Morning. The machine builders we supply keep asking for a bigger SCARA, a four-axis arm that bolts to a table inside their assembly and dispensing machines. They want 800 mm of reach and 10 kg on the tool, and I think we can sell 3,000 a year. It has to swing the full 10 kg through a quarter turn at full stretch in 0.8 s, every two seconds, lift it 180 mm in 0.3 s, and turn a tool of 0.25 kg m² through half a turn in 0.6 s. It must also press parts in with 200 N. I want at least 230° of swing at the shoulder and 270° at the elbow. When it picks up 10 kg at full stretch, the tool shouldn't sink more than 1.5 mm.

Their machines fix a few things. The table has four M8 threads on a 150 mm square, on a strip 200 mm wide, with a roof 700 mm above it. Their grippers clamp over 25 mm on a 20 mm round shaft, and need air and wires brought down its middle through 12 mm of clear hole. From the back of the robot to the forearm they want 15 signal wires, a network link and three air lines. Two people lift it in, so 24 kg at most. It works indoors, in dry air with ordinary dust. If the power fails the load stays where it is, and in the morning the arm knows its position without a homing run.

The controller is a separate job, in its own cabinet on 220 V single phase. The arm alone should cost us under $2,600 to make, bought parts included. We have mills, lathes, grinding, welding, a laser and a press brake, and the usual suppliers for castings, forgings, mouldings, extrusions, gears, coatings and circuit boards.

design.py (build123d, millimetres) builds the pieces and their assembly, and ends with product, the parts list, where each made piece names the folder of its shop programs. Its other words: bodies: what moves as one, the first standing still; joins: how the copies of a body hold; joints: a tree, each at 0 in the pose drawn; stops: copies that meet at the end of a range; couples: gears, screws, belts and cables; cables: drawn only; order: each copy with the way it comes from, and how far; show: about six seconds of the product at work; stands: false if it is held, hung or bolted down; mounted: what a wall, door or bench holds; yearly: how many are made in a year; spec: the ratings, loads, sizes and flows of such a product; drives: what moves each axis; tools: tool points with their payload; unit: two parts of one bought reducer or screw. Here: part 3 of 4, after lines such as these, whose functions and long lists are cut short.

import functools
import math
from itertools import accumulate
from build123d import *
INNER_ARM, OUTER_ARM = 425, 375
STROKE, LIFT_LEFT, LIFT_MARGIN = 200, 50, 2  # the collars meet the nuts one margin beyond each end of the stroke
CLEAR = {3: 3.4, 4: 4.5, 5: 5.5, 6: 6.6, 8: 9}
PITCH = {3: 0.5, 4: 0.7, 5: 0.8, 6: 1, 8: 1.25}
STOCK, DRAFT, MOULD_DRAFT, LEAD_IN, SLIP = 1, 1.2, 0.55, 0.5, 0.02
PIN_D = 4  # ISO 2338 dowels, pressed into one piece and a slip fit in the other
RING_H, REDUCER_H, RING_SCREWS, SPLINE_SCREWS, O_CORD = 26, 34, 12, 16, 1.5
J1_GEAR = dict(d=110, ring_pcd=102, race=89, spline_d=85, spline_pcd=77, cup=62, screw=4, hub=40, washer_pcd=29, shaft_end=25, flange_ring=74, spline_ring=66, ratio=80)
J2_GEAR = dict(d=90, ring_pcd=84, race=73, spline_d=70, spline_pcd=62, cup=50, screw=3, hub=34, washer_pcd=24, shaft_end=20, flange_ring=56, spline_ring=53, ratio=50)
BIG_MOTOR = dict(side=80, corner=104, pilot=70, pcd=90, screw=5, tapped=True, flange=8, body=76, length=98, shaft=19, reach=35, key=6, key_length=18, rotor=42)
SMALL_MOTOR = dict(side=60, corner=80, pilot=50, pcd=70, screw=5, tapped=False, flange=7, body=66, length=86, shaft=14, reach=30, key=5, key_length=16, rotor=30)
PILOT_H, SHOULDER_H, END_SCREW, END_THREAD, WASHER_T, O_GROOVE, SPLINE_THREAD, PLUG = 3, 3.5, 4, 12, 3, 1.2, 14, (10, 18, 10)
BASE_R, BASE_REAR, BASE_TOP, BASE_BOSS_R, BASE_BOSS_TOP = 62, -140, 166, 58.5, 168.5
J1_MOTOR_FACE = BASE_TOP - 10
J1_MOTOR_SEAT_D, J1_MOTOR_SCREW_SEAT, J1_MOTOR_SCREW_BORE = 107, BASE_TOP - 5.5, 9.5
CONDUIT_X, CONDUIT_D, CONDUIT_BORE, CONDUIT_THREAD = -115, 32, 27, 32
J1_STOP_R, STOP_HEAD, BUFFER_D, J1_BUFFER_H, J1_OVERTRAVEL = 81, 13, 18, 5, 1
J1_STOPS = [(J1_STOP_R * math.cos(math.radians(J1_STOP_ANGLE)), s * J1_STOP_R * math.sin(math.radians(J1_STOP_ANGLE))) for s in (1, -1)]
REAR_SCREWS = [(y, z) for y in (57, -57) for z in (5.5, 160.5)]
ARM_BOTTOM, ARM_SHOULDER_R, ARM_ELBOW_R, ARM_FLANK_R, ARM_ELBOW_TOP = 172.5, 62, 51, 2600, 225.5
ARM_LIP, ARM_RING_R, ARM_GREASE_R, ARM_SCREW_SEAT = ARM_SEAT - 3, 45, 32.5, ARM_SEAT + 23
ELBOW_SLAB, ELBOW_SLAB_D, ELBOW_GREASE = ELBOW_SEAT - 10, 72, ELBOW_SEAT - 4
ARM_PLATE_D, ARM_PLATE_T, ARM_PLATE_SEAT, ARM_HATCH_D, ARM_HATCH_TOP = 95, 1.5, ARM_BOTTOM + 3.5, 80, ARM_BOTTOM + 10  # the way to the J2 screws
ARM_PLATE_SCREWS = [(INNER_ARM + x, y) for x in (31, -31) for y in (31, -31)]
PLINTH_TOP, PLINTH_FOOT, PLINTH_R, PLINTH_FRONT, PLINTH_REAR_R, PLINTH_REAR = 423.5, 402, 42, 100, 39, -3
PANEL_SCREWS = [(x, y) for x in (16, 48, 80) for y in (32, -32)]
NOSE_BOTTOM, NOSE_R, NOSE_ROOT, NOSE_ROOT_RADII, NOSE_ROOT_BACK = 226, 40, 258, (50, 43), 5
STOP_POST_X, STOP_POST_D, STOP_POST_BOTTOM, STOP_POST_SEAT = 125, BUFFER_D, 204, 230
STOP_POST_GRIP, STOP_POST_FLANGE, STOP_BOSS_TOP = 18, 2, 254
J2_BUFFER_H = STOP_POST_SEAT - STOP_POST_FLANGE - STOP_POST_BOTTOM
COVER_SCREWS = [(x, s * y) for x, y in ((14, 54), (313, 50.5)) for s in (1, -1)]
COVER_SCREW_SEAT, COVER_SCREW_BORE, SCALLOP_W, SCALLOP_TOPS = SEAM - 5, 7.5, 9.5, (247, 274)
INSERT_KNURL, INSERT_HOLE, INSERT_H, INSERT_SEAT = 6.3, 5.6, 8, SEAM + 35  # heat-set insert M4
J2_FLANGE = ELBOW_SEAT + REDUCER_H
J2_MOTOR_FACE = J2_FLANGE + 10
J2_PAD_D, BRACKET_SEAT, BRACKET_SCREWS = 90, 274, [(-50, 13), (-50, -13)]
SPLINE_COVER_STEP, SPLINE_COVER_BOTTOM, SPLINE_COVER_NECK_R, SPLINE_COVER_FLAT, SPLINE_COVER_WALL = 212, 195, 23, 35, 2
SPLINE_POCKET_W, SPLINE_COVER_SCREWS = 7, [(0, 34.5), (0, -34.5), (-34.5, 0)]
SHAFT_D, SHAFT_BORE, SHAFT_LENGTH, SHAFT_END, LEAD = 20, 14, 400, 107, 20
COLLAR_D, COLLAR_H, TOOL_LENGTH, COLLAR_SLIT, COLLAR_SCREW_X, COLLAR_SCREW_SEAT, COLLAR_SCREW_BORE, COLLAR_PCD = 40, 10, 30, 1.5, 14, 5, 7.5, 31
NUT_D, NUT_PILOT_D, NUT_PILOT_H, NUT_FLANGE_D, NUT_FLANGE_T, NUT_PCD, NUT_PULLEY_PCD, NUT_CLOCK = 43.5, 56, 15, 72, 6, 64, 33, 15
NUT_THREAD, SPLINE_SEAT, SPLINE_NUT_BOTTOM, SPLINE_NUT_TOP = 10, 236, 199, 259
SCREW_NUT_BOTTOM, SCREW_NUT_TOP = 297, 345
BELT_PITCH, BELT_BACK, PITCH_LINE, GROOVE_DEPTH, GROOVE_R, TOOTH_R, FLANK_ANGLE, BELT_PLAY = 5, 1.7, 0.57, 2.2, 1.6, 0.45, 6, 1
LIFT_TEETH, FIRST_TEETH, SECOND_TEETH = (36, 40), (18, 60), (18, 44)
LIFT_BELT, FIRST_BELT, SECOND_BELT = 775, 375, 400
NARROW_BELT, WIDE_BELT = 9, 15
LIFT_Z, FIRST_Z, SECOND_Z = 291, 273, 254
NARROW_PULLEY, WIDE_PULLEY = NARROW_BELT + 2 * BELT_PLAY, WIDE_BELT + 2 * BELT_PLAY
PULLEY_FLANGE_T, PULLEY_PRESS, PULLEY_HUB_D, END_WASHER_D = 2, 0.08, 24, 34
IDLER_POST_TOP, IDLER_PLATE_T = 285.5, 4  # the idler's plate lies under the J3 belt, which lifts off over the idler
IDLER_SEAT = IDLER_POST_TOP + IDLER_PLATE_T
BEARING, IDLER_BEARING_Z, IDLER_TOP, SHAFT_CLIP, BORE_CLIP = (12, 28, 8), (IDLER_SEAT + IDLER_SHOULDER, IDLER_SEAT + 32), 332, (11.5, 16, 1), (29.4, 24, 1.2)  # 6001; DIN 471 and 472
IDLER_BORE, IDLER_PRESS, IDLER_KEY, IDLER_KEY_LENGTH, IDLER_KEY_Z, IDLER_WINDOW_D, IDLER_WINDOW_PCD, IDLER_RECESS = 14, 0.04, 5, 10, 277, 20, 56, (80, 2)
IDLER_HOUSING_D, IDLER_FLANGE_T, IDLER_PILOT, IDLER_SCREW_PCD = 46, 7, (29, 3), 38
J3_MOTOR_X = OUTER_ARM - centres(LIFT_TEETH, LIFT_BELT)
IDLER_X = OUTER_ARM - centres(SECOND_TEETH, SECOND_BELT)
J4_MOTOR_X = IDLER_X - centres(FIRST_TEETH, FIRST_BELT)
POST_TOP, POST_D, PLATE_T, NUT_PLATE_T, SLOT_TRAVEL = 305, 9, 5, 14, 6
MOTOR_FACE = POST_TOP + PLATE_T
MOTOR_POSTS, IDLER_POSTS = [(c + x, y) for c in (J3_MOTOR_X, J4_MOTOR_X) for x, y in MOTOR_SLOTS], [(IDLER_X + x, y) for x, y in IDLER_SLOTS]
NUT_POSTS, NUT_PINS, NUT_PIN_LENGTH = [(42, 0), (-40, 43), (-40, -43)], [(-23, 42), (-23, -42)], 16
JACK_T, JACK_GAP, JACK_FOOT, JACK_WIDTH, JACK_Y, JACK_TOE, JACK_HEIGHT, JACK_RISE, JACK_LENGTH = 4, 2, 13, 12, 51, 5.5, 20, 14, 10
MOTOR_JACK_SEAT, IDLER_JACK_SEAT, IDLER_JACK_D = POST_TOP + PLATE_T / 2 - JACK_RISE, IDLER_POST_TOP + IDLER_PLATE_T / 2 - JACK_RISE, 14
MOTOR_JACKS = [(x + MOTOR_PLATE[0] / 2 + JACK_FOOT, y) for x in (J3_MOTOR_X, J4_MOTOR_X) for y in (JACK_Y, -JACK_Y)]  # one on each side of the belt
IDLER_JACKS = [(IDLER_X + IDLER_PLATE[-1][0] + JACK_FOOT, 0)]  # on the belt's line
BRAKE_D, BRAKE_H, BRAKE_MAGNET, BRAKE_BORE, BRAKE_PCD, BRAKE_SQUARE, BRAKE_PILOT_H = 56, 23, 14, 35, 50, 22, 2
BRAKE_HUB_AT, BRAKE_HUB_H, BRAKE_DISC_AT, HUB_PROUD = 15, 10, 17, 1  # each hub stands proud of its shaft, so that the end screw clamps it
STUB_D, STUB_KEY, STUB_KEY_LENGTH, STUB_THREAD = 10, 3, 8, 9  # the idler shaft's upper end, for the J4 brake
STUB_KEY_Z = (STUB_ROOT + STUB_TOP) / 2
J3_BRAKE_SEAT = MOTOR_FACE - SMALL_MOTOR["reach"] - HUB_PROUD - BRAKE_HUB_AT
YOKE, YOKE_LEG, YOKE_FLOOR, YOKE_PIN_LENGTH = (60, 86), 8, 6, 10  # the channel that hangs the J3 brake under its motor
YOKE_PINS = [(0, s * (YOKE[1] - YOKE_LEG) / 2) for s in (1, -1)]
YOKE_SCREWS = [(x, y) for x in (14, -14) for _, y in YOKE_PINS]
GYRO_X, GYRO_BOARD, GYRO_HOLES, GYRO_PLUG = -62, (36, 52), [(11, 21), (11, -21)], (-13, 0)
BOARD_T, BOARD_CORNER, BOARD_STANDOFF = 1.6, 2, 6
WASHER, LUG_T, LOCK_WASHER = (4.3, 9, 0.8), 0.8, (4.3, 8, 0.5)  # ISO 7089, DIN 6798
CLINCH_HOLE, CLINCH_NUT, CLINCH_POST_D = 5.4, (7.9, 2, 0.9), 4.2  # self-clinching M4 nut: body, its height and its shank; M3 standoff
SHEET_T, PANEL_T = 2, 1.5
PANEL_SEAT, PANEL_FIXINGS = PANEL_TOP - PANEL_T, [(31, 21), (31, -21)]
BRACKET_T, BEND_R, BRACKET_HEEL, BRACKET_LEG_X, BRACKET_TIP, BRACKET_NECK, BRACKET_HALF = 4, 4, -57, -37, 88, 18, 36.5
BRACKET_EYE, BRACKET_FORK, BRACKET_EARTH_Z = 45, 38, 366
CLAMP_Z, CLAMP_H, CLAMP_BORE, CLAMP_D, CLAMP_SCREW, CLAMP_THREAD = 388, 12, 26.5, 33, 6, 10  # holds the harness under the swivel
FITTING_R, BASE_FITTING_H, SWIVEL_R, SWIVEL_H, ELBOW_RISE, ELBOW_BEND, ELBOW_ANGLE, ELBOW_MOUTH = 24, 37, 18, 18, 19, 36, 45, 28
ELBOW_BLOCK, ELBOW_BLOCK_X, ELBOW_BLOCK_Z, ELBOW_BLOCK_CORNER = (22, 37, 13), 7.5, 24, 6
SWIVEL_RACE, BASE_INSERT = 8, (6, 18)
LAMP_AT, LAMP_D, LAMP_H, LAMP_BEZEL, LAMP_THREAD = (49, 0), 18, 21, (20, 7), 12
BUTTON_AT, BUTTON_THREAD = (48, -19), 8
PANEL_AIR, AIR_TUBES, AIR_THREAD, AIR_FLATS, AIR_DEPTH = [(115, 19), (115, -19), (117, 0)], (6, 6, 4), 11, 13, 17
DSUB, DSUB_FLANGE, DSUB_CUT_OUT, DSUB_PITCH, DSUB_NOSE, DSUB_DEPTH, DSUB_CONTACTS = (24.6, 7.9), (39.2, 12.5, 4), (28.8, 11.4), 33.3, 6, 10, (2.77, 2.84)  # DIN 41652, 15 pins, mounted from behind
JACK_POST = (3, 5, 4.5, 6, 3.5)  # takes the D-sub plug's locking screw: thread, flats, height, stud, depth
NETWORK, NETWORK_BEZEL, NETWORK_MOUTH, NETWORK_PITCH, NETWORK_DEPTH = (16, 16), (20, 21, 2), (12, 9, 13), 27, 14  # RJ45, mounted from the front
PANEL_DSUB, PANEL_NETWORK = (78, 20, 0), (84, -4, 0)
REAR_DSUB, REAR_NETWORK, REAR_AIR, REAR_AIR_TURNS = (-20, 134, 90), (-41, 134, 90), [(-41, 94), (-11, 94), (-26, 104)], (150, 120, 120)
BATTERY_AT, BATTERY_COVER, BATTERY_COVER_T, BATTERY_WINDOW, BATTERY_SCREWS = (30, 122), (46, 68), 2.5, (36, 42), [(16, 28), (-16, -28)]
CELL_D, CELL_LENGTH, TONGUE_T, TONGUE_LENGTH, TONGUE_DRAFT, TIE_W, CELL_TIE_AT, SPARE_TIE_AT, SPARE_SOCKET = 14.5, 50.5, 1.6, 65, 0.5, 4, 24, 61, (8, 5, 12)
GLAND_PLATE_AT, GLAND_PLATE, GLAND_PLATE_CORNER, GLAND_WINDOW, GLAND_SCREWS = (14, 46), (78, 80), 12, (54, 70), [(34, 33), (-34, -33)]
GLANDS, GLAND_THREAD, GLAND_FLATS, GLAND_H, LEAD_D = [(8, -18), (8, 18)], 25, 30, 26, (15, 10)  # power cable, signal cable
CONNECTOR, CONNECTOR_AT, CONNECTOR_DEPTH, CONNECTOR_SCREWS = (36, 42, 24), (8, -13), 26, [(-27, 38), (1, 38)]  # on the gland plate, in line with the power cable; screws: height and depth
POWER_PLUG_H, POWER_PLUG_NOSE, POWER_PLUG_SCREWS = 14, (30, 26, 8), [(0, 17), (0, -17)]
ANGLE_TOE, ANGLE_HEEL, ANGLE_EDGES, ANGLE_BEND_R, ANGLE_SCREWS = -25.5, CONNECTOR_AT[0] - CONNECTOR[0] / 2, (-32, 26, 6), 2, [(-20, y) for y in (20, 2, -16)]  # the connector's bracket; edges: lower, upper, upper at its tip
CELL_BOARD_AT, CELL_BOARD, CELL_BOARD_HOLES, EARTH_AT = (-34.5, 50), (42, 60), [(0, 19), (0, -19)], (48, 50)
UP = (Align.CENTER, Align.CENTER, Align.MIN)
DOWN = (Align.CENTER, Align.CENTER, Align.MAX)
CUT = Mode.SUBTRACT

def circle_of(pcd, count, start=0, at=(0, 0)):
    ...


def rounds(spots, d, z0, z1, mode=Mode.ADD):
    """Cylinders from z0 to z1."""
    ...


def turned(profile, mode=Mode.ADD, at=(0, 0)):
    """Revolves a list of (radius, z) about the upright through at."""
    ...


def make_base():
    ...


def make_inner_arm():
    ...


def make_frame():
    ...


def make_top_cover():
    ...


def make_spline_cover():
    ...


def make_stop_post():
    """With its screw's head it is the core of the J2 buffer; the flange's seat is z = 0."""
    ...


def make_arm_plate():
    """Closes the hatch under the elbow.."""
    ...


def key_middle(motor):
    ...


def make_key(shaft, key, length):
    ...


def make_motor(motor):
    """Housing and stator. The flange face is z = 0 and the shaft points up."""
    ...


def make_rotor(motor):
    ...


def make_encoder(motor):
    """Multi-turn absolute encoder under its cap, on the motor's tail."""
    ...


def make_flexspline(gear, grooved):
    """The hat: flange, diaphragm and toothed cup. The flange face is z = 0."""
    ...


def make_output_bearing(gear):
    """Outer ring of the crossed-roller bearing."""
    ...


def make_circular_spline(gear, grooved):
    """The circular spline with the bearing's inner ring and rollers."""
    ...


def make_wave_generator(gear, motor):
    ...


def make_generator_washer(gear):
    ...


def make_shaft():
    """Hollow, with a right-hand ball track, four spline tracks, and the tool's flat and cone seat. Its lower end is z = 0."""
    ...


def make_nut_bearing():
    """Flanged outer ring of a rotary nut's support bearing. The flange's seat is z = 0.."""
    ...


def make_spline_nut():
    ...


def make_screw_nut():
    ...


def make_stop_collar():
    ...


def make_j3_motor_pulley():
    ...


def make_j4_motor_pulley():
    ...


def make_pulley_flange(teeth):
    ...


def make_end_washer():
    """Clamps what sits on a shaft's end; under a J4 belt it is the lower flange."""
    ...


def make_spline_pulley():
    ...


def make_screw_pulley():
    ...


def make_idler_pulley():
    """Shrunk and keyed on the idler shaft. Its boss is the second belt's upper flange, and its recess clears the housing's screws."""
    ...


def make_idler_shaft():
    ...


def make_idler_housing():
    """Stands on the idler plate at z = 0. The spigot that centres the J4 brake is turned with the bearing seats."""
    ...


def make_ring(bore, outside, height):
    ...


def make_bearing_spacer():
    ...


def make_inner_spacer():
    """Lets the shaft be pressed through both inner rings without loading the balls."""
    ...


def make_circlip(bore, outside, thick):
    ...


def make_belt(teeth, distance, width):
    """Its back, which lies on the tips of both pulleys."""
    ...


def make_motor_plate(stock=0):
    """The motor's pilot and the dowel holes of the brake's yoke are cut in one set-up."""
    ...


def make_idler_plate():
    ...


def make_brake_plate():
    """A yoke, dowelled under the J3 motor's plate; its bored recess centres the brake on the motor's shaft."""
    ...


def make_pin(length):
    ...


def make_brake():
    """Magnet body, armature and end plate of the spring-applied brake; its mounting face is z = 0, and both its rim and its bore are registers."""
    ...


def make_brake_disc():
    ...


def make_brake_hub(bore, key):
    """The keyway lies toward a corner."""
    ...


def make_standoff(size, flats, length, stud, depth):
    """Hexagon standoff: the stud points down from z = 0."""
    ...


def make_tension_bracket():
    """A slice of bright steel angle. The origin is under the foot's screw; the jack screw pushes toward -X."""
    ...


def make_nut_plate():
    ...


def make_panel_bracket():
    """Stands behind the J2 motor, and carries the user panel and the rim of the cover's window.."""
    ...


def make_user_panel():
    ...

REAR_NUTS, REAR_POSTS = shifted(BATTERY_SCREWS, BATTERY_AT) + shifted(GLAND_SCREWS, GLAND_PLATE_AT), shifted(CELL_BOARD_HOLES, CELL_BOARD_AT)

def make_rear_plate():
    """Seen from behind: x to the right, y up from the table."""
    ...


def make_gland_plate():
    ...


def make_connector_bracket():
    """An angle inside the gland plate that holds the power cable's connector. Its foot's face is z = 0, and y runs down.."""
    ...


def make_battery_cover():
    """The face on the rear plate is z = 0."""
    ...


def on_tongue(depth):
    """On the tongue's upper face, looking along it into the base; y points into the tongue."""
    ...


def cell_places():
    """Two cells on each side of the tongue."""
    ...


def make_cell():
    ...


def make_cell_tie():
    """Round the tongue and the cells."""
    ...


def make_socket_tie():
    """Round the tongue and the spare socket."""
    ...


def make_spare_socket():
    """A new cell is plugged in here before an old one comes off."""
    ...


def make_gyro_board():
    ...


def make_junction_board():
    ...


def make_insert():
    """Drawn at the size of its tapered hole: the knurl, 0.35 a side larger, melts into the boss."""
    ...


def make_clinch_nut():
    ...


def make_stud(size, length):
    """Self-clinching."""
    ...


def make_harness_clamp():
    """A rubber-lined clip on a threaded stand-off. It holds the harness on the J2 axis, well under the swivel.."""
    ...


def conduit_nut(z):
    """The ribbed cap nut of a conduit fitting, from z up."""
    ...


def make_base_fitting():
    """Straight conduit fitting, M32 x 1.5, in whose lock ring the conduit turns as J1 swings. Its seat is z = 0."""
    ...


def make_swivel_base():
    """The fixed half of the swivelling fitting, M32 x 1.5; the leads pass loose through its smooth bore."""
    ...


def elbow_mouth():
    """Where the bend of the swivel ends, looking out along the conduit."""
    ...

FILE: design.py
def make_swivel_elbow():
    bore, r = CONDUIT_BORE / 2, SWIVEL_R
    with BuildPart() as mouth:
        turned([(0, 0), (r, 0), (r, 3), (FITTING_R + 1, 3), (FITTING_R + 1, 6), (FITTING_R - 3, 6), (FITTING_R - 3, 9), (FITTING_R + 2, 9), (FITTING_R + 2, 12), (FITTING_R - 3, 12), (FITTING_R - 3, ELBOW_MOUTH - 15), (0, ELBOW_MOUTH - 15)])
        add(conduit_nut(ELBOW_MOUTH - 16))
        rounds([(0, 0)], CONDUIT_BORE, 0, ELBOW_MOUTH, CUT)
        rounds([(0, 0)], CONDUIT_D + 0.2, ELBOW_MOUTH - 12, ELBOW_MOUTH, CUT)
    with BuildPart() as elbow:
        turned([(bore, SWIVEL_RACE), (r + 2, SWIVEL_RACE), (r + 2, SWIVEL_RACE + 4), (r, SWIVEL_RACE + 4), (r, ELBOW_RISE), (bore, ELBOW_RISE)])
        with BuildSketch(Plane.XY.offset(ELBOW_BLOCK_Z)) as block:  # the block that a spanner holds
            with Locations((ELBOW_BLOCK_X, 0)):
                Rectangle(*ELBOW_BLOCK[:2])
            chamfer(block.vertices().group_by(Axis.X)[-1], ELBOW_BLOCK_CORNER)
        extrude(amount=ELBOW_BLOCK[2])
        for radius, mode in ((r, Mode.ADD), (bore, CUT)):
            with BuildSketch(Plane.XY.offset(ELBOW_RISE)):
                Circle(radius)
            revolve(axis=Axis((-ELBOW_BEND, 0, ELBOW_RISE), (0, -1, 0)), revolution_arc=ELBOW_ANGLE, mode=mode)
        add(elbow_mouth() * mouth.part)
    return elbow.part


def make_lock_nut(thread, flats, height):
    with BuildPart() as nut:
        with BuildSketch():
            RegularPolygon(flats / 2, 6, major_radius=False)
            Circle(thread / 2, mode=CUT)
        extrude(amount=height)
    return nut.part


def make_lamp():
    with BuildPart() as lamp:
        Cylinder(LAMP_D / 2, LAMP_H, align=UP)
        fillet(lamp.edges().sort_by(Axis.Z)[-1], LAMP_D / 2 - 1)
        rounds([(0, 0)], LAMP_BEZEL[0], 0, LAMP_BEZEL[1])
        rounds([(0, 0)], LAMP_THREAD, -10, 0)
    return lamp.part


def make_button():
    with BuildPart() as button:
        turned([(0, -12), (BUTTON_THREAD / 2, -12), (BUTTON_THREAD / 2, 0), (6, 0), (6, 1.5), (4, 1.5), (4, 3), (0, 3)])
    return button.part


def make_air_fitting(tube):
    """Push-in bulkhead fitting; behind the panel its elbow leaves toward -X."""
    with BuildPart() as fitting:
        with BuildSketch():
            RegularPolygon(AIR_FLATS / 2, 6, major_radius=False)
        extrude(amount=6)
        turned([(0, -AIR_DEPTH - 4.5), (AIR_THREAD / 2 - 0.5, -AIR_DEPTH - 4.5), (AIR_THREAD / 2 - 0.5, -9), (AIR_THREAD / 2, -9), (AIR_THREAD / 2, 0), (5, 0), (5, 9), (4, 9), (4, 10), (5, 10), (5, 11), (0, 11)])
        rounds([(0, 0)], tube, -AIR_DEPTH, 11, CUT)
        with Locations(Plane.YZ * Pos(0, -AIR_DEPTH)):
            Cylinder(tube / 2, 8, align=DOWN, mode=CUT)
    return fitting.part


def make_dsub_socket():
    """Its flange, with two M3 threads, lies behind the sheet at z = 0."""
    (length, width, thick), (pitch, rows) = DSUB_FLANGE, DSUB_CONTACTS
    with BuildPart() as socket:
        with BuildSketch():
            RectangleRounded(length, width, 2)
        extrude(amount=-thick)
        with BuildSketch(Plane.XY.offset(-DSUB_DEPTH)) as shell:
            Trapezoid(DSUB[0] + 0.8, DSUB[1], 80)
            fillet(shell.vertices(), 2.4)
        extrude(amount=DSUB_DEPTH + DSUB_NOSE)
        rounds([((k - 7) * pitch / 2, (k % 2 - 0.5) * rows) for k in range(15)], 1.2, 0, DSUB_NOSE, CUT)
        rounds(circle_of(DSUB_PITCH, 2), 3, -thick, 0, CUT)
    return socket.part


def make_network_socket():
    """Its bezel, with two ears, lies on the sheet at z = 0."""
    length, width, thick = NETWORK_BEZEL
    with BuildPart() as socket:
        with BuildSketch():
            RectangleRounded(length, width, 1)
            SlotCenterToCenter(NETWORK_PITCH, 7)
        extrude(amount=thick)
        with BuildSketch():
            RectangleRounded(*NETWORK, 1)
        extrude(amount=-NETWORK_DEPTH)
        with Locations((0, 0, thick)):
            Box(*NETWORK_MOUTH, align=DOWN, mode=CUT)
        rounds(circle_of(NETWORK_PITCH, 2), CLEAR[3], 0, thick, CUT)
    return socket.part


def make_gland(cable):
    r = GLAND_THREAD / 2
    with BuildPart() as gland:
        turned([(0, -9), (r, -9), (r, GLAND_H - 4), (r - 2.5, GLAND_H), (0, GLAND_H)])
        for z, height in ((0, 5), (10, 11)):
            with BuildSketch(Plane.XY.offset(z)):
                RegularPolygon(GLAND_FLATS / 2, 6, major_radius=False, rotation=30)
            extrude(amount=height)
        Hole(cable / 2)
    return gland.part


def plug_nose(play):
    """One corner is cut off, so that the plug enters one way only."""
    length, width, height = (size + play for size in POWER_PLUG_NOSE)
    with BuildPart() as nose:
        Box(length, width, height, align=DOWN)
        chamfer(nose.edges().filter_by(Axis.Z).group_by(Axis.X)[-1].sort_by(Axis.Y)[-1], 3)
    return nose.part


def make_power_connector():
    """The cable's half: the cable enters its back at z = 0, and its mouth looks into the base.."""
    width, length, height = CONNECTOR
    with BuildPart() as connector:
        with BuildSketch():
            RectangleRounded(width, length, 3)
        extrude(amount=height)
        add(Pos(0, 0, height) * plug_nose(0.3), mode=CUT)
        rounds(POWER_PLUG_SCREWS, 3, height - 8, height, CUT)
        with Locations(*[Plane.YZ.offset(-width / 2) * Pos(CONNECTOR_AT[1] - y, depth - CONNECTOR_DEPTH) for y, depth in CONNECTOR_SCREWS]):
            Cylinder(1.5, 8, align=UP, mode=CUT)
    return connector.part


def make_power_plug():
    """The harness's half, locked by two screws."""
    with BuildPart() as plug:
        with BuildSketch():
            RectangleRounded(*CONNECTOR[:2], 3)
        extrude(amount=POWER_PLUG_H)
        add(plug_nose(0))
        rounds(POWER_PLUG_SCREWS, CLEAR[3], 0, POWER_PLUG_H, CUT)
    return plug.part


def make_cable_lug():
    with BuildPart() as lug:
        with BuildSketch():
            Circle(4)
            Rectangle(11, 4, align=(Align.MIN, Align.CENTER))
            Circle(2.15, mode=CUT)
        extrude(amount=LUG_T)
    return lug.part


# ================================================================ Screws: the head bears on z = 0
SCREW_HEADS = {"ISO4762": {3: (5.5, 3, 2.5), 4: (7, 4, 3), 5: (8.5, 5, 4), 6: (10, 6, 5), 8: (13, 8, 6)}, "ISO7380": {3: (5.7, 1.65, 2), 4: (7.6, 2.2, 2.5)}, "DIN7984": {8: (13, 5, 5)}, "ISO4017": {4: (7, 2.8, 0)}}


@functools.cache
def make_screw(standard, size, length):
    head, height, socket = SCREW_HEADS[standard][size]
    r, tip = size / 2, min(0.12 * size, 0.6)
    with BuildPart() as screw:
        turned([(0, -length), (r - tip, -length), (r, tip - length), (r, 0), (0, 0)])
        if standard == "ISO4017":
            with BuildSketch():
                RegularPolygon(head / 2, 6, major_radius=False)
            extrude(amount=height)
        else:
            crown = [(head / 2, 0.15 * height), (0.45 * head, 0.4 * height), (0.21 * head, height)] if standard == "ISO7380" else [(head / 2, 0.9 * height), (0.45 * head, height)]
            turned([(0, 0), (head / 2, 0), *crown, (0, height)])
            with BuildSketch(Plane.XY.offset(height)):
                RegularPolygon(socket / 2, 6, major_radius=False)
            extrude(amount=-0.55 * height, mode=CUT)
    return screw.part


def make_o_ring(bore):
    with BuildPart() as ring:
        Torus((bore + O_CORD) / 2, O_CORD / 2)
    return ring.part


# ================================================================ Where the pieces stand
FLIP = Rot(180, 0, 0)
BASE = Rot(0, 0, -90)  # the arm reaches toward -y
ELBOW = BASE * Pos(INNER_ARM, 0, 0)
NOSE = ELBOW * Pos(OUTER_ARM, 0, 0)
REAR = BASE * Plane((BASE_REAR, 0, 0), (0, -1, 0), (-1, 0, 0)).location
PANEL = ELBOW * Pos(0, 0, PANEL_SEAT)
J1_DRIVE, J1_UNIT = (BASE * Pos(0, 0, z) * Rot(0, 0, 180) for z in (J1_MOTOR_FACE, BASE_TOP))
J2_DRIVE, J2_UNIT = (ELBOW * Pos(0, 0, z) * FLIP for z in (J2_MOTOR_FACE, J2_FLANGE))
LIFT, ROLL, IDLER = (ELBOW * Pos(x, 0, 0) for x in (J3_MOTOR_X, J4_MOTOR_X, IDLER_X))
J3_DRIVE, J4_DRIVE = (at * Pos(0, 0, MOTOR_FACE) * FLIP for at in (LIFT, ROLL))
BRAKES = [LIFT * Pos(0, 0, J3_BRAKE_SEAT), IDLER * Pos(0, 0, IDLER_TOP)]  # J3's hangs under its motor, J4's stands on the idler's housing
SMALL_DRIVES = [J2_DRIVE, J3_DRIVE, J4_DRIVE]
SMALL_CASES = [J2_DRIVE, J3_DRIVE * Rot(0, 0, -90), J4_DRIVE * Rot(0, 0, 90)]  # plugs forward, left and right
UNITS = [(J1_UNIT, J1_GEAR), (J2_UNIT, J2_GEAR)]
NUT_SEAT = POST_TOP + NUT_PLATE_T
COLLARS = [NOSE * Pos(0, 0, SHAFT_END + z) * Rot(0, 0, 35) * FLIP for z in (TOOL_LENGTH + COLLAR_H, SHAFT_LENGTH)]
JACK_FEET = [ELBOW * Pos(x, y, z) for spots, z in ((MOTOR_JACKS, MOTOR_JACK_SEAT), (IDLER_JACKS, IDLER_JACK_SEAT)) for x, y in spots]
JACKS = [foot * Pos(-JACK_FOOT, 0, JACK_RISE) * Rot(0, 90, 0) for foot in JACK_FEET]
PLATE_TOPS = [(MOTOR_POSTS, MOTOR_FACE), (IDLER_POSTS, IDLER_SEAT)]
GYRO = NOSE * Pos(GYRO_X, 0, NUT_SEAT + BOARD_STANDOFF)
JUNCTION = REAR * Pos(*CELL_BOARD_AT, -BOARD_STANDOFF) * Rot(0, 180, 0)
BATTERY, GLAND = (REAR * Pos(*at, SHEET_T) for at in (BATTERY_AT, GLAND_PLATE_AT))
SPARE = BATTERY * on_tongue(TONGUE_LENGTH - SPARE_SOCKET[2])
POWER = GLAND * Pos(*CONNECTOR_AT, -CONNECTOR_DEPTH) * FLIP
POWER_PLUG = POWER * Pos(0, 0, CONNECTOR[2])
EARTH = REAR * Pos(*EARTH_AT) * FLIP * Rot(0, 0, 90)
EARTH_LUGS = [EARTH, EARTH * Pos(0, 0, LUG_T) * Rot(0, 0, 180), ELBOW * Plane((BRACKET_LEG_X + BRACKET_T, 0, BRACKET_EARTH_Z), (0, -1, 0), (1, 0, 0)).location]
SHEETS = [(PANEL, PANEL_T), (REAR, SHEET_T)]
DSUBS = [plate * Pos(x, y) * Rot(0, 0, angle) for (plate, t), (x, y, angle) in zip(SHEETS, (PANEL_DSUB, REAR_DSUB))]
NETWORKS = [plate * Pos(x, y, t) * Rot(0, 0, angle) for (plate, t), (x, y, angle) in zip(SHEETS, (PANEL_NETWORK, REAR_NETWORK))]
AIR = [(PANEL * Pos(*at, PANEL_T), PANEL_T) for at in PANEL_AIR] + [(REAR * Pos(*at, SHEET_T) * Rot(0, 0, turn), SHEET_T) for at, turn in zip(REAR_AIR, REAR_AIR_TURNS)]


def on(frame, spots, z, piece, turn=Location()):
    """Copies of a piece at those spots and that height."""
    return [frame * Pos(x, y, z) * turn * piece for x, y in spots]


def cap(size, length):
    return make_screw("ISO4762", size, length)


def button(size, length):
    return make_screw("ISO7380", size, length)


if __name__ == "__main__":
    small_motor, small_rotor, small_encoder = make_motor(SMALL_MOTOR), make_rotor(SMALL_MOTOR), make_encoder(SMALL_MOTOR)
    small_key = Pos(0, 0, key_middle(SMALL_MOTOR)) * make_key(SMALL_MOTOR["shaft"], SMALL_MOTOR["key"], SMALL_MOTOR["key_length"])
    motor_plate, collar, end_washer, nut_bearing, tension_bracket = make_motor_plate(), make_stop_collar(), make_end_washer(), make_nut_bearing(), make_tension_bracket()
    lift_flange, air_6, air_4, cell = make_pulley_flange(LIFT_TEETH[0]), make_air_fitting(6), make_air_fitting(4), make_cell()
    dsub, network, jack_post = make_dsub_socket(), make_network_socket(), make_standoff(*JACK_POST)
    inner_ring, outer_ring_6001 = make_ring(BEARING[0], 17.1, BEARING[2]), make_ring(17.2, BEARING[1], BEARING[2])
    board_standoff, stop_screw = make_standoff(3, 5.5, BOARD_STANDOFF, 4, 5), make_screw("DIN7984", 8, 12)
    brake, brake_disc, lug, plate_washer = make_brake(), make_brake_disc(), make_cable_lug(), make_ring(*WASHER)
    brake_ends = [BRAKES[0] * Pos(0, 0, BRAKE_HUB_AT - PULLEY_FLANGE_T), BRAKES[1] * Pos(0, 0, BRAKE_HUB_AT + BRAKE_HUB_H + PULLEY_FLANGE_T) * FLIP]
    belt_ends = [ROLL * Pos(0, 0, FIRST_Z - PULLEY_FLANGE_T), IDLER * Pos(0, 0, SECOND_Z - PULLEY_FLANGE_T)]
    assembly = Compound(children=[
        BASE * make_base(),  # Base-1
        J1_DRIVE * make_motor(BIG_MOTOR),  # J1 motor-1
        J1_DRIVE * make_rotor(BIG_MOTOR),  # J1 rotor-1
        J1_DRIVE * make_encoder(BIG_MOTOR),  # J1 encoder-1
        *on(BASE, circle_of(BIG_MOTOR["pcd"], 4, 45), J1_MOTOR_SCREW_SEAT, cap(5, 12)),  # J1 motor screw
        J1_DRIVE * Pos(0, 0, key_middle(BIG_MOTOR)) * make_key(BIG_MOTOR["shaft"], BIG_MOTOR["key"], BIG_MOTOR["key_length"]),  # J1 key-1
        J1_UNIT * Pos(0, 0, -O_GROOVE / 2) * make_o_ring(J1_GEAR["flange_ring"]),  # J1 flange O-ring-1
        J1_UNIT * make_flexspline(J1_GEAR, False),  # J1 flexspline-1
        J1_UNIT * make_output_bearing(J1_GEAR),  # J1 output bearing-1
        J1_UNIT * make_circular_spline(J1_GEAR, True),  # J1 circular spline-1
        J1_UNIT * make_wave_generator(J1_GEAR, BIG_MOTOR),  # J1 wave generator-1
        *on(J1_UNIT, circle_of(J1_GEAR["ring_pcd"], RING_SCREWS), RING_H, cap(4, 35)),  # J1 ring screw
        J1_UNIT * Pos(0, 0, J1_GEAR["shaft_end"]) * make_generator_washer(J1_GEAR),  # J1 generator washer-1
        J1_UNIT * Pos(0, 0, REDUCER_H - O_GROOVE / 2) * make_o_ring(J1_GEAR["spline_ring"]),  # J1 spline O-ring-1

        *[screw for unit, gear in UNITS for screw in on(unit, circle_of(gear["washer_pcd"], 3, 60), gear["shaft_end"] + WASHER_T, cap(3, 10))],  # Generator screw
        *[unit * Pos(0, 0, gear["shaft_end"] + WASHER_T) * cap(END_SCREW, 12) for unit, gear in UNITS],  # Generator centre screw
        *on(BASE, J1_STOPS, BASE_TOP, stop_screw),  # J1 stop screw
        BASE * Pos(J1_STOP_R, 0, ARM_BOTTOM) * FLIP * stop_screw,  # J1 stop screw-3
        BASE * Pos(J1_STOP_R, 0, ARM_BOTTOM) * FLIP * make_ring(STOP_HEAD + 2 * SLIP, BUFFER_D, J1_BUFFER_H),  # J1 buffer-1
        BASE * make_inner_arm(),  # Inner arm-1
        *on(BASE, circle_of(J1_GEAR["spline_pcd"], SPLINE_SCREWS), ARM_SCREW_SEAT, cap(4, 35)),  # J1 arm screw
        BASE * Pos(0, 0, ARM_PLATE_SEAT - ARM_PLATE_T) * make_arm_plate(),  # Arm plate-1
        *on(BASE, ARM_PLATE_SCREWS, ARM_PLATE_SEAT - ARM_PLATE_T, button(3, 8), FLIP),  # Arm plate screw
        ELBOW * make_frame(),  # Outer arm frame-1
        *[at * small_motor for at in SMALL_CASES],  # Motor
        *[at * small_rotor for at in SMALL_DRIVES],  # Rotor
        *[at * small_encoder for at in SMALL_CASES],  # Encoder
        *[at * small_key for at in SMALL_DRIVES],  # Motor key
        *on(J2_DRIVE, circle_of(SMALL_MOTOR["pcd"], 4, 45), -SMALL_MOTOR["flange"], cap(5, 16), FLIP),  # J2 motor screw
        J2_UNIT * Pos(0, 0, O_GROOVE / 2) * make_o_ring(J2_GEAR["flange_ring"]),  # J2 flange O-ring-1
        J2_UNIT * make_flexspline(J2_GEAR, True),  # J2 flexspline-1
        J2_UNIT * make_output_bearing(J2_GEAR),  # J2 output bearing-1
        J2_UNIT * make_circular_spline(J2_GEAR, False),  # J2 circular spline-1
        J2_UNIT * make_wave_generator(J2_GEAR, SMALL_MOTOR),  # J2 wave generator-1
        *on(J2_UNIT, circle_of(J2_GEAR["ring_pcd"], RING_SCREWS), RING_H, cap(3, 35)),  # J2 ring screw
        J2_UNIT * Pos(0, 0, J2_GEAR["shaft_end"]) * make_generator_washer(J2_GEAR),  # J2 generator washer-1
        J2_UNIT * Pos(0, 0, REDUCER_H + O_GROOVE / 2) * make_o_ring(J2_GEAR["spline_ring"]),  # J2 spline O-ring-1
        *on(ELBOW, circle_of(J2_GEAR["spline_pcd"], SPLINE_SCREWS), ELBOW_SLAB, cap(3, 20), FLIP),  # J2 arm screw
        ELBOW * Pos(STOP_POST_X, 0, STOP_POST_SEAT) * make_stop_post(),  # Stop post-1
        ELBOW * Pos(STOP_POST_X, 0, STOP_POST_BOTTOM) * make_ring(STOP_HEAD + 2 * SLIP, BUFFER_D, J2_BUFFER_H),  # J2 buffer-1
        ELBOW * Pos(STOP_POST_X, 0, STOP_POST_SEAT - STOP_POST_GRIP) * FLIP * cap(8, 30),  # Stop post screw-1
        NOSE * Pos(0, 0, SPLINE_SEAT) * nut_bearing,  # Spline nut bearing-1
        NOSE * Pos(0, 0, SPLINE_SEAT) * make_spline_nut(),  # Spline nut-1
        NOSE * Pos(0, 0, NUT_SEAT) * nut_bearing,  # Screw nut bearing-1
        NOSE * Pos(0, 0, NUT_SEAT) * make_screw_nut(),  # Screw nut-1
        NOSE * Pos(0, 0, SHAFT_END) * make_shaft(),  # Shaft-1
        *[screw for z in (SPLINE_SEAT, NUT_SEAT) for screw in on(NOSE, circle_of(NUT_PCD, 6, NUT_CLOCK), z + NUT_FLANGE_T, cap(4, 16))],  # Nut flange screw
        NOSE * Pos(0, 0, POST_TOP) * make_nut_plate(),  # Nut plate-1
        *on(NOSE, NUT_POSTS, NUT_SEAT, cap(5, 25)),  # Nut plate screw
        *on(NOSE, NUT_PINS, POST_TOP - NUT_PIN_LENGTH / 2, make_pin(NUT_PIN_LENGTH)),  # Nut plate dowel
        *[at * collar for at in COLLARS],  # Stop collar
        *[at * Pos(COLLAR_SCREW_X, COLLAR_SCREW_SEAT, COLLAR_H / 2) * Rot(-90, 0, 0) * cap(4, 16) for at in COLLARS],  # Collar screw
        NOSE * Pos(0, 0, SECOND_Z) * make_spline_pulley(),  # Spline pulley-1
        *on(NOSE, circle_of(NUT_PULLEY_PCD, 6), SECOND_Z + WIDE_PULLEY, cap(4, 20)),  # Spline pulley screw
        NOSE * Pos(0, 0, LIFT_Z + NARROW_PULLEY) * FLIP * make_screw_pulley(),  # Screw pulley-1
        *on(NOSE, circle_of(NUT_PULLEY_PCD, 6), LIFT_Z, cap(4, 12), FLIP),  # Screw pulley screw
        *[at * Pos(0, 0, POST_TOP) * motor_plate for at in (LIFT, ROLL)],  # Motor plate
        *[screw for at in (J3_DRIVE, J4_DRIVE) for screw in on(at, circle_of(SMALL_MOTOR["pcd"], 4, 45), -SMALL_MOTOR["flange"], cap(5, 12), FLIP)],  # Motor screw
        *[washer for spots, z in PLATE_TOPS for washer in on(ELBOW, spots, z, plate_washer)],  # Plate washer
        *[screw for spots, z in PLATE_TOPS for screw in on(ELBOW, spots, z + WASHER[2], cap(4, 12))],  # Plate screw
        LIFT * Pos(0, 0, LIFT_Z) * make_j3_motor_pulley(),  # J3 motor pulley-1
        *[LIFT * at * lift_flange for at in (Pos(0, 0, LIFT_Z + NARROW_PULLEY), Pos(0, 0, LIFT_Z) * FLIP)],  # J3 pulley flange
        LIFT * Pos(0, 0, LIFT_Z + BELT_PLAY) * make_belt(LIFT_TEETH, OUTER_ARM - J3_MOTOR_X, NARROW_BELT),  # J3 belt-1
        *[at * brake for at in BRAKES],  # Brake
        *[at * Pos(0, 0, BRAKE_DISC_AT) * brake_disc for at in BRAKES],  # Brake disc
        BRAKES[0] * Pos(0, 0, BRAKE_HUB_AT) * make_brake_hub(SMALL_MOTOR["shaft"], SMALL_MOTOR["key"]),  # J3 brake hub-1
        BRAKES[1] * Pos(0, 0, BRAKE_HUB_AT) * make_brake_hub(STUB_D, STUB_KEY),  # J4 brake hub-1
        BRAKES[0] * make_brake_plate(),  # Brake plate-1
        *[screw for at in BRAKES for screw in on(at, circle_of(BRAKE_PCD, 3), BRAKE_MAGNET, cap(3, 20))],  # Brake screw
        *on(LIFT, YOKE_PINS, MOTOR_FACE - 1 - YOKE_PIN_LENGTH, make_pin(YOKE_PIN_LENGTH)),  # Brake plate dowel
        *on(LIFT, YOKE_SCREWS, MOTOR_FACE, cap(4, 12)),  # Brake plate screw
        ROLL * Pos(0, 0, FIRST_Z) * make_j4_motor_pulley(),  # J4 motor pulley-1
        ROLL * Pos(0, 0, FIRST_Z + BELT_PLAY) * make_belt(FIRST_TEETH, IDLER_X - J4_MOTOR_X, NARROW_BELT),  # J4 first belt-1
        IDLER * Pos(0, 0, SECOND_Z + BELT_PLAY) * make_belt(SECOND_TEETH, OUTER_ARM - IDLER_X, WIDE_BELT),  # J4 second belt-1
        *[at * end_washer for at in (brake_ends[0], *belt_ends, brake_ends[1])],  # End washer
        *[at * FLIP * cap(END_SCREW, 10) for at in (brake_ends[0], belt_ends[1], brake_ends[1])],  # End screw
        belt_ends[0] * FLIP * cap(END_SCREW, 16),  # Long end screw-1
        IDLER * Pos(0, 0, SECOND_Z) * make_idler_shaft(),  # Idler shaft-1
        IDLER * Pos(0, 0, IDLER_KEY_Z) * make_key(IDLER_BORE, IDLER_KEY, IDLER_KEY_LENGTH),  # Idler key-1
        IDLER * Pos(0, 0, STUB_KEY_Z) * make_key(STUB_D, STUB_KEY, STUB_KEY_LENGTH),  # Brake key-1
        IDLER * Pos(0, 0, FIRST_Z) * make_idler_pulley(),  # Idler pulley-1
        IDLER * Pos(0, 0, IDLER_SEAT) * make_idler_housing(),  # Idler housing-1
        *[IDLER * Pos(0, 0, z) * inner_ring for z in IDLER_BEARING_Z],  # Idler bearing inner ring
        *[IDLER * Pos(0, 0, z) * outer_ring_6001 for z in IDLER_BEARING_Z],  # Idler bearing outer ring
        IDLER * Pos(0, 0, IDLER_BEARING_Z[0] + BEARING[2]) * make_bearing_spacer(),  # Bearing spacer-1
        IDLER * Pos(0, 0, IDLER_BEARING_Z[0] + BEARING[2]) * make_inner_spacer(),  # Inner spacer-1
        IDLER * Pos(0, 0, IDLER_BEARING_Z[1] + BEARING[2]) * make_circlip(BORE_CLIP[1], BORE_CLIP[0], BORE_CLIP[2]),  # Bore circlip-1
        IDLER * Pos(0, 0, IDLER_BEARING_Z[1] + BEARING[2]) * make_circlip(*SHAFT_CLIP),  # Shaft circlip-1
        IDLER * Pos(0, 0, IDLER_POST_TOP) * make_idler_plate(),  # Idler plate-1
        *on(IDLER, circle_of(IDLER_SCREW_PCD, 4, 45), IDLER_POST_TOP, button(4, 12), FLIP),  # Idler screw
        *[foot * tension_bracket for foot in JACK_FEET],  # Tension bracket
        *[foot * Pos(0, 0, JACK_T) * cap(4, 12) for foot in JACK_FEET],  # Tension bracket screw
        *[at * Pos(0, 0, JACK_LENGTH) * make_screw("ISO4017", 4, JACK_LENGTH) for at in JACKS],  # Jack screw
        *[at * Pos(0, 0, JACK_GAP + JACK_T) * make_lock_nut(4, 7, 2) for at in JACKS],  # Jack nut
        GYRO * make_gyro_board(),  # Gyro board-1
        JUNCTION * make_junction_board(),  # Junction board-1
        *on(GYRO, GYRO_HOLES, -BOARD_STANDOFF, board_standoff),  # Board standoff
        *on(REAR, REAR_POSTS, SHEET_T, make_ring(3, CLINCH_POST_D, SHEET_T + BOARD_STANDOFF), FLIP),  # Clinch standoff
        *[screw for at, holes in ((GYRO, GYRO_HOLES), (JUNCTION, CELL_BOARD_HOLES)) for screw in on(at, holes, BOARD_T, button(3, 5))],  # Board screw
        ELBOW * make_panel_bracket(),  # Panel bracket-1
        *on(ELBOW, BRACKET_SCREWS, BRACKET_SEAT + BRACKET_T, cap(4, 10)),  # Bracket screw
        ELBOW * Pos(0, 0, CLAMP_Z) * make_harness_clamp(),  # Harness clamp-1
        ELBOW * Pos(BRACKET_LEG_X, 0, CLAMP_Z) * Rot(0, -90, 0) * cap(CLAMP_SCREW, 12),  # Harness clamp screw-1
        ELBOW * make_top_cover(),  # Top cover-1
        *on(ELBOW, COVER_SCREWS, INSERT_SEAT, make_insert(), FLIP),  # Cover insert
        *on(ELBOW, COVER_SCREWS, COVER_SCREW_SEAT, cap(4, 50), FLIP),  # Cover screw
        NOSE * make_spline_cover(),  # Spline cover-1
        *on(NOSE, SPLINE_COVER_SCREWS, NOSE_BOTTOM - SPLINE_COVER_WALL, cap(3, 10), FLIP),  # Spline cover screw
        PANEL * make_user_panel(),  # User panel-1
        *on(PANEL, PANEL_FIXINGS, PANEL_T, button(3, 6)),  # Panel fixing screw
        *on(ELBOW, PANEL_SCREWS, PLINTH_TOP, button(4, 10)),  # Panel screw
        PANEL * Pos(0, 0, PANEL_T) * make_swivel_base(),  # Swivel base-1
        PANEL * Pos(0, 0, PANEL_T) * make_swivel_elbow(),  # Swivel elbow-1
        PANEL * FLIP * make_lock_nut(CONDUIT_THREAD, 38, 6),  # Swivel nut-1
        PANEL * Pos(*LAMP_AT, PANEL_T) * make_lamp(),  # Lamp-1
        PANEL * Pos(*LAMP_AT) * FLIP * make_lock_nut(LAMP_THREAD, 15, 3),  # Lamp nut-1
        PANEL * Pos(*BUTTON_AT, PANEL_T) * make_button(),  # Brake button-1
        PANEL * Pos(*BUTTON_AT) * FLIP * make_lock_nut(BUTTON_THREAD, 10, 2.5),  # Button nut-1
        *[at * air_6 for (at, t), tube in zip(AIR, AIR_TUBES * 2) if tube == 6],  # Air fitting 6
        *[at * air_4 for (at, t), tube in zip(AIR, AIR_TUBES * 2) if tube == 4],  # Air fitting 4
        *[at * Pos(0, 0, -t) * FLIP * make_lock_nut(AIR_THREAD, AIR_FLATS, 3) for at, t in AIR],  # Air fitting nut
        *[at * dsub for at in DSUBS],  # D-sub socket
        *[post for at, (plate, t) in zip(DSUBS, SHEETS) for post in on(at, circle_of(DSUB_PITCH, 2), t, jack_post, Rot(0, 0, 30))],  # Jack post
        *[at * network for at in NETWORKS],  # Network socket
        *[screw for at in NETWORKS for screw in on(at, circle_of(NETWORK_PITCH, 2), NETWORK_BEZEL[2], button(3, 8))],  # Socket screw
        *[nut for at, (plate, t) in zip(NETWORKS, SHEETS) for nut in on(at, circle_of(NETWORK_PITCH, 2), -t, make_lock_nut(3, 5.5, 2.4), FLIP * Rot(0, 0, 30))],  # Socket nut
        BASE * Pos(CONDUIT_X, 0, BASE_TOP) * make_base_fitting(),  # Base fitting-1
        REAR * make_rear_plate(),  # Rear plate-1
        *on(REAR, REAR_SCREWS, SHEET_T, button(4, 10)),  # Rear plate screw
        *on(REAR, REAR_NUTS, 0, make_clinch_nut(), FLIP),  # Clinch nut
        GLAND * make_gland_plate(),  # Gland plate-1
        *on(GLAND, GLAND_SCREWS, SHEET_T, button(4, 8)),  # Gland plate screw
        GLAND * Pos(*GLANDS[0], SHEET_T) * make_gland(LEAD_D[0]),  # Cable gland-1
        GLAND * Pos(*GLANDS[1], SHEET_T) * make_gland(LEAD_D[1]),  # Signal gland-1
        *on(GLAND, GLANDS, 0, make_lock_nut(GLAND_THREAD, GLAND_FLATS, 5), FLIP),  # Gland nut
        BATTERY * make_battery_cover(),  # Battery cover-1
        *on(BATTERY, BATTERY_SCREWS, BATTERY_COVER_T, button(4, 8)),  # Battery cover screw
        *[BATTERY * at * cell for at in cell_places()],  # Cell
        BATTERY * Pos(0, 0, -CELL_TIE_AT) * make_cell_tie(),  # Cable tie-1
        SPARE * make_spare_socket(),  # Spare socket-1
        BATTERY * Pos(0, 0, -SPARE_TIE_AT) * make_socket_tie(),  # Socket tie-1
        POWER * make_power_connector(),  # Power connector-1
        POWER_PLUG * make_power_plug(),  # Power plug-1
        *on(POWER_PLUG, POWER_PLUG_SCREWS, POWER_PLUG_H, cap(3, 20)),  # Power plug screw
        GLAND * FLIP * make_connector_bracket(),  # Connector bracket-1
        *on(GLAND, ANGLE_SCREWS, SHEET_T, button(3, 6)),  # Connector bracket screw
        *[GLAND * Pos(ANGLE_HEEL - SHEET_T, y, -depth) * Rot(0, -90, 0) * cap(3, 8) for y, depth in CONNECTOR_SCREWS],  # Connector screw
        EARTH * Pos(0, 0, -SHEET_T) * make_stud(4, 10),  # Earth stud-1
        *[at * lug for at in EARTH_LUGS],  # Earth lug
        *[at * Pos(0, 0, LUG_T) * make_ring(*LOCK_WASHER) for at in EARTH_LUGS[1:]],  # Earth washer
        EARTH_LUGS[1] * Pos(0, 0, LUG_T + LOCK_WASHER[2]) * make_lock_nut(4, 7, 3.2),  # Earth nut-1
        EARTH_LUGS[2] * Pos(0, 0, LUG_T + LOCK_WASHER[2]) * button(4, 6),  # Earth screw-1
    ])


# ================================================================ The product
def each(name, last, first=1):
    return [f"{name}-{k}" for k in range(first, last + 1)]


def spot(frame, *xyz):
    return [round(v, 2) for v in (frame * Pos(*xyz)).position]


def way(frame, *xyz):
    return [round(v, 3) for v in (frame * Pos(*xyz)).position - frame.position]


def threads(spots, d, z0, z1, male=False, pitch=None):
    return [{"male": male, "d": d, "pitch": pitch or PITCH[d], "from": [x, y, z0], "to": [x, y, z1]} for x, y in spots]


def made(name, material, finish):
    return {name: {"folder": name.lower().replace(" ", "_"), "material": material, "finish": finish}}


def bought(name, what, finish=None, material=None, grams=None, holes=None):
    words = {"bought": what, "finish": finish, "material": material, "grams": grams, "threads": holes}
    return {name: {k: v for k, v in words.items() if v}}


def motor_unit(names, what, motor, grams):
    flange = threads(circle_of(motor["pcd"], 4, 45), motor["screw"], 0, -motor["flange"]) if motor["tapped"] else None
    return {**bought(names[0], what, "black paint", "aluminium", grams[0], flange), **bought(names[2], what, "black plastic", "PBT-GF30", grams[2]),
            **bought(names[1], what, "steel", "steel", grams[1], threads(AXIS, END_SCREW, motor["reach"], motor["reach"] - END_THREAD))}


def reducer_unit(joint, what, gear, grams):
    return {**bought(f"{joint} flexspline", what, "steel", "steel", grams[0]), **bought(f"{joint} output bearing", what, "blackened steel", "steel", grams[1]),
            **bought(f"{joint} circular spline", what, "steel", "steel", grams[2], threads(circle_of(gear["spline_pcd"], SPLINE_SCREWS), gear["screw"], REDUCER_H, REDUCER_H - SPLINE_THREAD)),
            **bought(f"{joint} wave generator", what, "steel", "steel", grams[3], threads(circle_of(gear["washer_pcd"], 3, 60), 3, gear["shaft_end"], gear["shaft_end"] - 10)),
            **bought(f"{joint} flange O-ring", f"ORING {gear['flange_ring']}x{O_CORD}", material="rubber NBR"), **bought(f"{joint} spline O-ring", f"ORING {gear['spline_ring']}x{O_CORD}", material="rubber NBR")}


def lock_nut(name, thread, pitch, height, finish="nickel", material="brass"):
    return bought(name, f"lock nut M{thread}x{pitch}", finish, material, holes=threads(AXIS, thread, 0, height, pitch=pitch))


def put(copies, direction=None, travel=30):
    return {"put": [copies] if isinstance(copies, str) else copies, **({"from": direction, "travel": travel} if direction else {})}


def group(name, steps, direction=None, travel=30):
    return [{"group": name, "steps": steps}, put("@" + name, direction, travel)]


def motor_copies(k):
    return [f"Motor-{k}", f"Rotor-{k}", f"Encoder-{k}"]


def reducer_copies(joint):
    return [f"{joint} {part}-1" for part in ("flexspline", "output bearing", "circular spline")]


AXIS, Z, LIFT_RANGE = [(0, 0)], [0, 0, 1], [LIFT_LEFT - STROKE - LIFT_MARGIN, LIFT_LEFT + LIFT_MARGIN]
ABOVE, BELOW, AHEAD, BEHIND = Z, [0, 0, -1], way(BASE, 1, 0, 0), way(BASE, -1, 0, 0)
WHITE, SILVER, BLACK = "#e9e9e7 paint", "#a9abae paint", "#2b2b2d plastic"
SCREW_SPLINE, SPLINE_NUT = "ball screw spline 2020: hollow shaft 20 x 400 with rotary ball screw nut, lead 20, with seals", "rotary ball spline nut 20 with support bearing and seals"
BRAKE, SWIVEL = "spring-applied brake 24 V 11 W 2 N m with square hub, for holding and emergency stops", "swivelling 45 degree conduit fitting M32"
# Every screw in the drives is set with medium threadlocker
SCREWS = {"J1 motor screw": "ISO4762 M5x12", "J1 ring screw": "ISO4762 M4x35", "J1 arm screw": "ISO4762 M4x35", "Generator screw": "ISO4762 M3x10", "Generator centre screw": "ISO4762 M4x12",
          "Arm plate screw": "ISO7380 M3x8", "J2 motor screw": "ISO4762 M5x16", "J2 ring screw": "ISO4762 M3x35", "J2 arm screw": "ISO4762 M3x20", "Stop post screw": "ISO4762 M8x30",
          "Nut flange screw": "ISO4762 M4x16", "Nut plate screw": "ISO4762 M5x25", "Collar screw": "ISO4762 M4x16", "Spline pulley screw": "ISO4762 M4x20", "Screw pulley screw": "ISO4762 M4x12",
          "Motor screw": "ISO4762 M5x12", "Plate screw": "ISO4762 M4x12", "Plate washer": "ISO7089 M4", "Brake screw": "ISO4762 M3x20", "Brake plate screw": "ISO4762 M4x12", "End screw": "ISO4762 M4x10", "Long end screw": "ISO4762 M4x16",
          "Nut plate dowel": f"ISO2338 {PIN_D}x{NUT_PIN_LENGTH}", "Brake plate dowel": f"ISO2338 {PIN_D}x{YOKE_PIN_LENGTH}", "Harness clamp screw": f"ISO4762 M{CLAMP_SCREW}x12",
          "Idler screw": "ISO7380 M4x12", "Tension bracket screw": "ISO4762 M4x12", "Jack screw": f"ISO4017 M4x{JACK_LENGTH}", "Jack nut": "ISO4035 M4", "Board screw": "ISO7380 M3x5", "Bracket screw": "ISO4762 M4x10",
          "Cover screw": "ISO4762 M4x50", "Spline cover screw": "ISO4762 M3x10", "Panel screw": "ISO7380 M4x10", "Panel fixing screw": "ISO7380 M3x6", "Socket screw": "ISO7380 M3x8", "Socket nut": "ISO4032 M3",
          "Rear plate screw": "ISO7380 M4x10", "Gland plate screw": "ISO7380 M4x8", "Battery cover screw": "ISO7380 M4x8", "Earth screw": "ISO7380 M4x6",
          "Connector bracket screw": "ISO7380 M3x6", "Connector screw": "ISO4762 M3x8", "Power plug screw": "ISO4762 M3x20",
          "Clinch nut": "CLINCH M4", "Clinch standoff": "STANDOFF M3x8", "Earth stud": "STUD M4x10", "Earth nut": "ISO4032 M4"}
PIECES = [
    made("Base", "aluminium A356", WHITE), made("Inner arm", "aluminium A356", WHITE), made("Outer arm frame", "aluminium A356", SILVER),
    made("Top cover", "PC-ABS", "#f1f1ef plastic"), made("Spline cover", "PC-ABS", "#dededc plastic"), made("Battery cover", "PC-ABS", "#dededc plastic"),
    made("Arm plate", "aluminium 5052-H32", WHITE), *[made(name, "steel DC01", WHITE) for name in ("Rear plate", "Gland plate", "User panel")],
    made("Connector bracket", "steel DC01", "zinc steel"), *[made(name, "mild steel S235", "zinc steel") for name in ("Motor plate", "Idler plate", "Panel bracket", "Tension bracket")],
    *[made(name, "aluminium 6061-T6", "aluminium") for name in ("Nut plate", "Brake plate", "Idler housing", "Bearing spacer", "Inner spacer", "J3 pulley flange")],
    *[made(name, "aluminium 7075-T6", "aluminium") for name in ("Spline pulley", "Screw pulley", "Idler pulley", "J3 motor pulley", "J4 motor pulley")],
    *[made(name, "steel C45", "blackened steel") for name in ("Idler shaft", "J1 generator washer", "J2 generator washer", "End washer")],
    made("Stop collar", "steel C45", "nickel"), made("Stop post", "steel C45", "zinc steel"), made("Gyro board", "FR4", "green"), made("Junction board", "FR4", "green"),
    motor_unit(("J1 motor", "J1 rotor", "J1 encoder"), "AC servo motor 220 V 750 W 2.39 N m, 7000 rpm at most, 80 flange tapped M5, with shaft seal and multi-turn absolute encoder", BIG_MOTOR, (1400, 580, 120)),
    motor_unit(("Motor", "Rotor", "Encoder"), "AC servo motor 220 V 400 W 1.27 N m, 7000 rpm at most, 60 flange, with shaft seal and multi-turn absolute encoder", SMALL_MOTOR, (770, 280, 80)),
    reducer_unit("J1", "strain wave reducer size 25, ratio 80, hat type with crossed-roller bearing", J1_GEAR, (150, 520, 650, 200)),
    reducer_unit("J2", "strain wave reducer size 20, ratio 50, hat type with crossed-roller bearing", J2_GEAR, (100, 330, 430, 120)),
    bought("Shaft", SCREW_SPLINE, "chrome", "steel", 480), bought("Screw nut bearing", SCREW_SPLINE, "steel", "steel", 210), bought("Spline nut bearing", SPLINE_NUT, "steel", "steel", 210),
    bought("Screw nut", SCREW_SPLINE, "steel", "steel", 380, threads(circle_of(NUT_PULLEY_PCD, 6), 4, SCREW_NUT_BOTTOM - NUT_SEAT, SCREW_NUT_BOTTOM - NUT_SEAT + NUT_THREAD)),
    bought("Spline nut", SPLINE_NUT, "steel", "steel", 390, threads(circle_of(NUT_PULLEY_PCD, 6), 4, SPLINE_NUT_TOP - SPLINE_SEAT, SPLINE_NUT_TOP - SPLINE_SEAT - NUT_THREAD)),
    bought("Brake", BRAKE, "blackened steel", "steel", 250), bought("Brake disc", BRAKE, "brown plastic", "bakelite", 8),
    bought("J3 brake hub", BRAKE, "steel", "steel", 24), bought("J4 brake hub", BRAKE, "steel", "steel", 30),
    *[bought(name, f"high-power timing belt HTD {length}-5M-{width}, glass cord", "black rubber", "rubber CR") for name, width, length in (("J3 belt", NARROW_BELT, LIFT_BELT), ("J4 first belt", NARROW_BELT, FIRST_BELT), ("J4 second belt", WIDE_BELT, SECOND_BELT))],
    *[bought(name, f"parallel key DIN 6885 A {key}x{key}x{length}", "steel", "steel") for name, key, length in (("J1 key", BIG_MOTOR["key"], BIG_MOTOR["key_length"]), ("Motor key", SMALL_MOTOR["key"], SMALL_MOTOR["key_length"]), ("Idler key", IDLER_KEY, IDLER_KEY_LENGTH), ("Brake key", STUB_KEY, STUB_KEY_LENGTH))],
    bought("Idler bearing inner ring", "BEARING 6001"), bought("Idler bearing outer ring", "BEARING 6001"),
    {name: {"bought": what, "finish": "blackened steel", "material": "spring steel", "flexible": True} for name, what in (("Bore circlip", "circlip DIN 472 28x1.2"), ("Shaft circlip", "circlip DIN 471 12x1"))},
    bought("J1 stop screw", "low head cap screw DIN 7984 M8x12", "zinc steel", "steel", holes=threads(AXIS, 8, 0, -12, True)),
    *[bought(f"{joint} buffer", f"polyurethane sleeve 90 Shore A, {STOP_HEAD} x {BUFFER_D} x {height}", "#9b9c9e plastic", "TPU") for joint, height in (("J1", J1_BUFFER_H), ("J2", J2_BUFFER_H))],
    bought("Board standoff", "hexagon standoff M3x6, male and female", "nickel", "brass", holes=threads(AXIS, 3, 0, -4, True) + threads(AXIS, 3, BOARD_STANDOFF, BOARD_STANDOFF - 5)),
    bought("Base fitting", "straight conduit fitting M32 with strain relief insert", BLACK, "PA6", 45, threads(AXIS, CONDUIT_THREAD, 0, -9, True, 1.5)),
    bought("Swivel base", SWIVEL, BLACK, "PA6", 22, threads(AXIS, CONDUIT_THREAD, 0, -8, True, 1.5)), bought("Swivel elbow", SWIVEL, BLACK, "PA6", 52), lock_nut("Swivel nut", CONDUIT_THREAD, 1.5, 6, BLACK, "PA6"),
    bought("Lamp", "LED indicator lamp 24 V 0.5 W, orange dome", "#b8431c plastic", "PC", 8, threads(AXIS, LAMP_THREAD, 0, -10, True, 1)), lock_nut("Lamp nut", LAMP_THREAD, 1, 3),

    bought("Brake button", "momentary push button switch 24 V 1 A", "nickel", "brass", 6, threads(AXIS, BUTTON_THREAD, 0, -12, True, 0.75)), lock_nut("Button nut", BUTTON_THREAD, 0.75, 2.5),
    *[bought(f"Air fitting {tube}", f"push-in bulkhead elbow for {tube} mm tube", "nickel", "brass", 14, threads(AXIS, AIR_THREAD, 0, -9, True, 1)) for tube in (6, 4)], lock_nut("Air fitting nut", AIR_THREAD, 1, 3),
    bought("D-sub socket", "D-sub socket, 15 pins, 30 V 0.5 A", BLACK, "PBT-GF30", 10, threads(circle_of(DSUB_PITCH, 2), 3, 0, -DSUB_FLANGE[2])),
    bought("Jack post", "D-sub jack post M3, male and female", "nickel", "brass", holes=threads(AXIS, 3, 0, -JACK_POST[3], True) + threads(AXIS, 3, JACK_POST[2], JACK_POST[2] - JACK_POST[4])),
    bought("Network socket", "RJ45 panel socket Cat5e", BLACK, "PBT-GF30", 10),
    *[bought(name, f"cable gland M{GLAND_THREAD}x1.5 for {d} mm cable", BLACK, "PA6", 20, threads(AXIS, GLAND_THREAD, 0, -9, True, 1.5)) for name, d in zip(("Cable gland", "Signal gland"), LEAD_D)],
    lock_nut("Gland nut", GLAND_THREAD, 1.5, 5, BLACK, "PA6"),
    bought("Harness clamp", "rubber-lined clip for a 26 mm bundle, on an M6 stand-off", BLACK, "PA6-GF30", 10,
           [{"male": False, "d": CLAMP_SCREW, "pitch": PITCH[CLAMP_SCREW], "from": [BRACKET_LEG_X + BRACKET_T, 0, 0], "to": [BRACKET_LEG_X + BRACKET_T + CLAMP_THREAD, 0, 0]}]),
    bought("Cell", "primary lithium cell ER14505 3.6 V with two-pin lead", "#6a4aa0 plastic", "steel", 19), bought("Spare socket", "keyed two-pin socket on a lead", "white plastic", "PA6"),
    bought("Cable tie", "cable tie 4 x 150", "white plastic", "PA6"), bought("Socket tie", "cable tie 4 x 100", "white plastic", "PA6"),
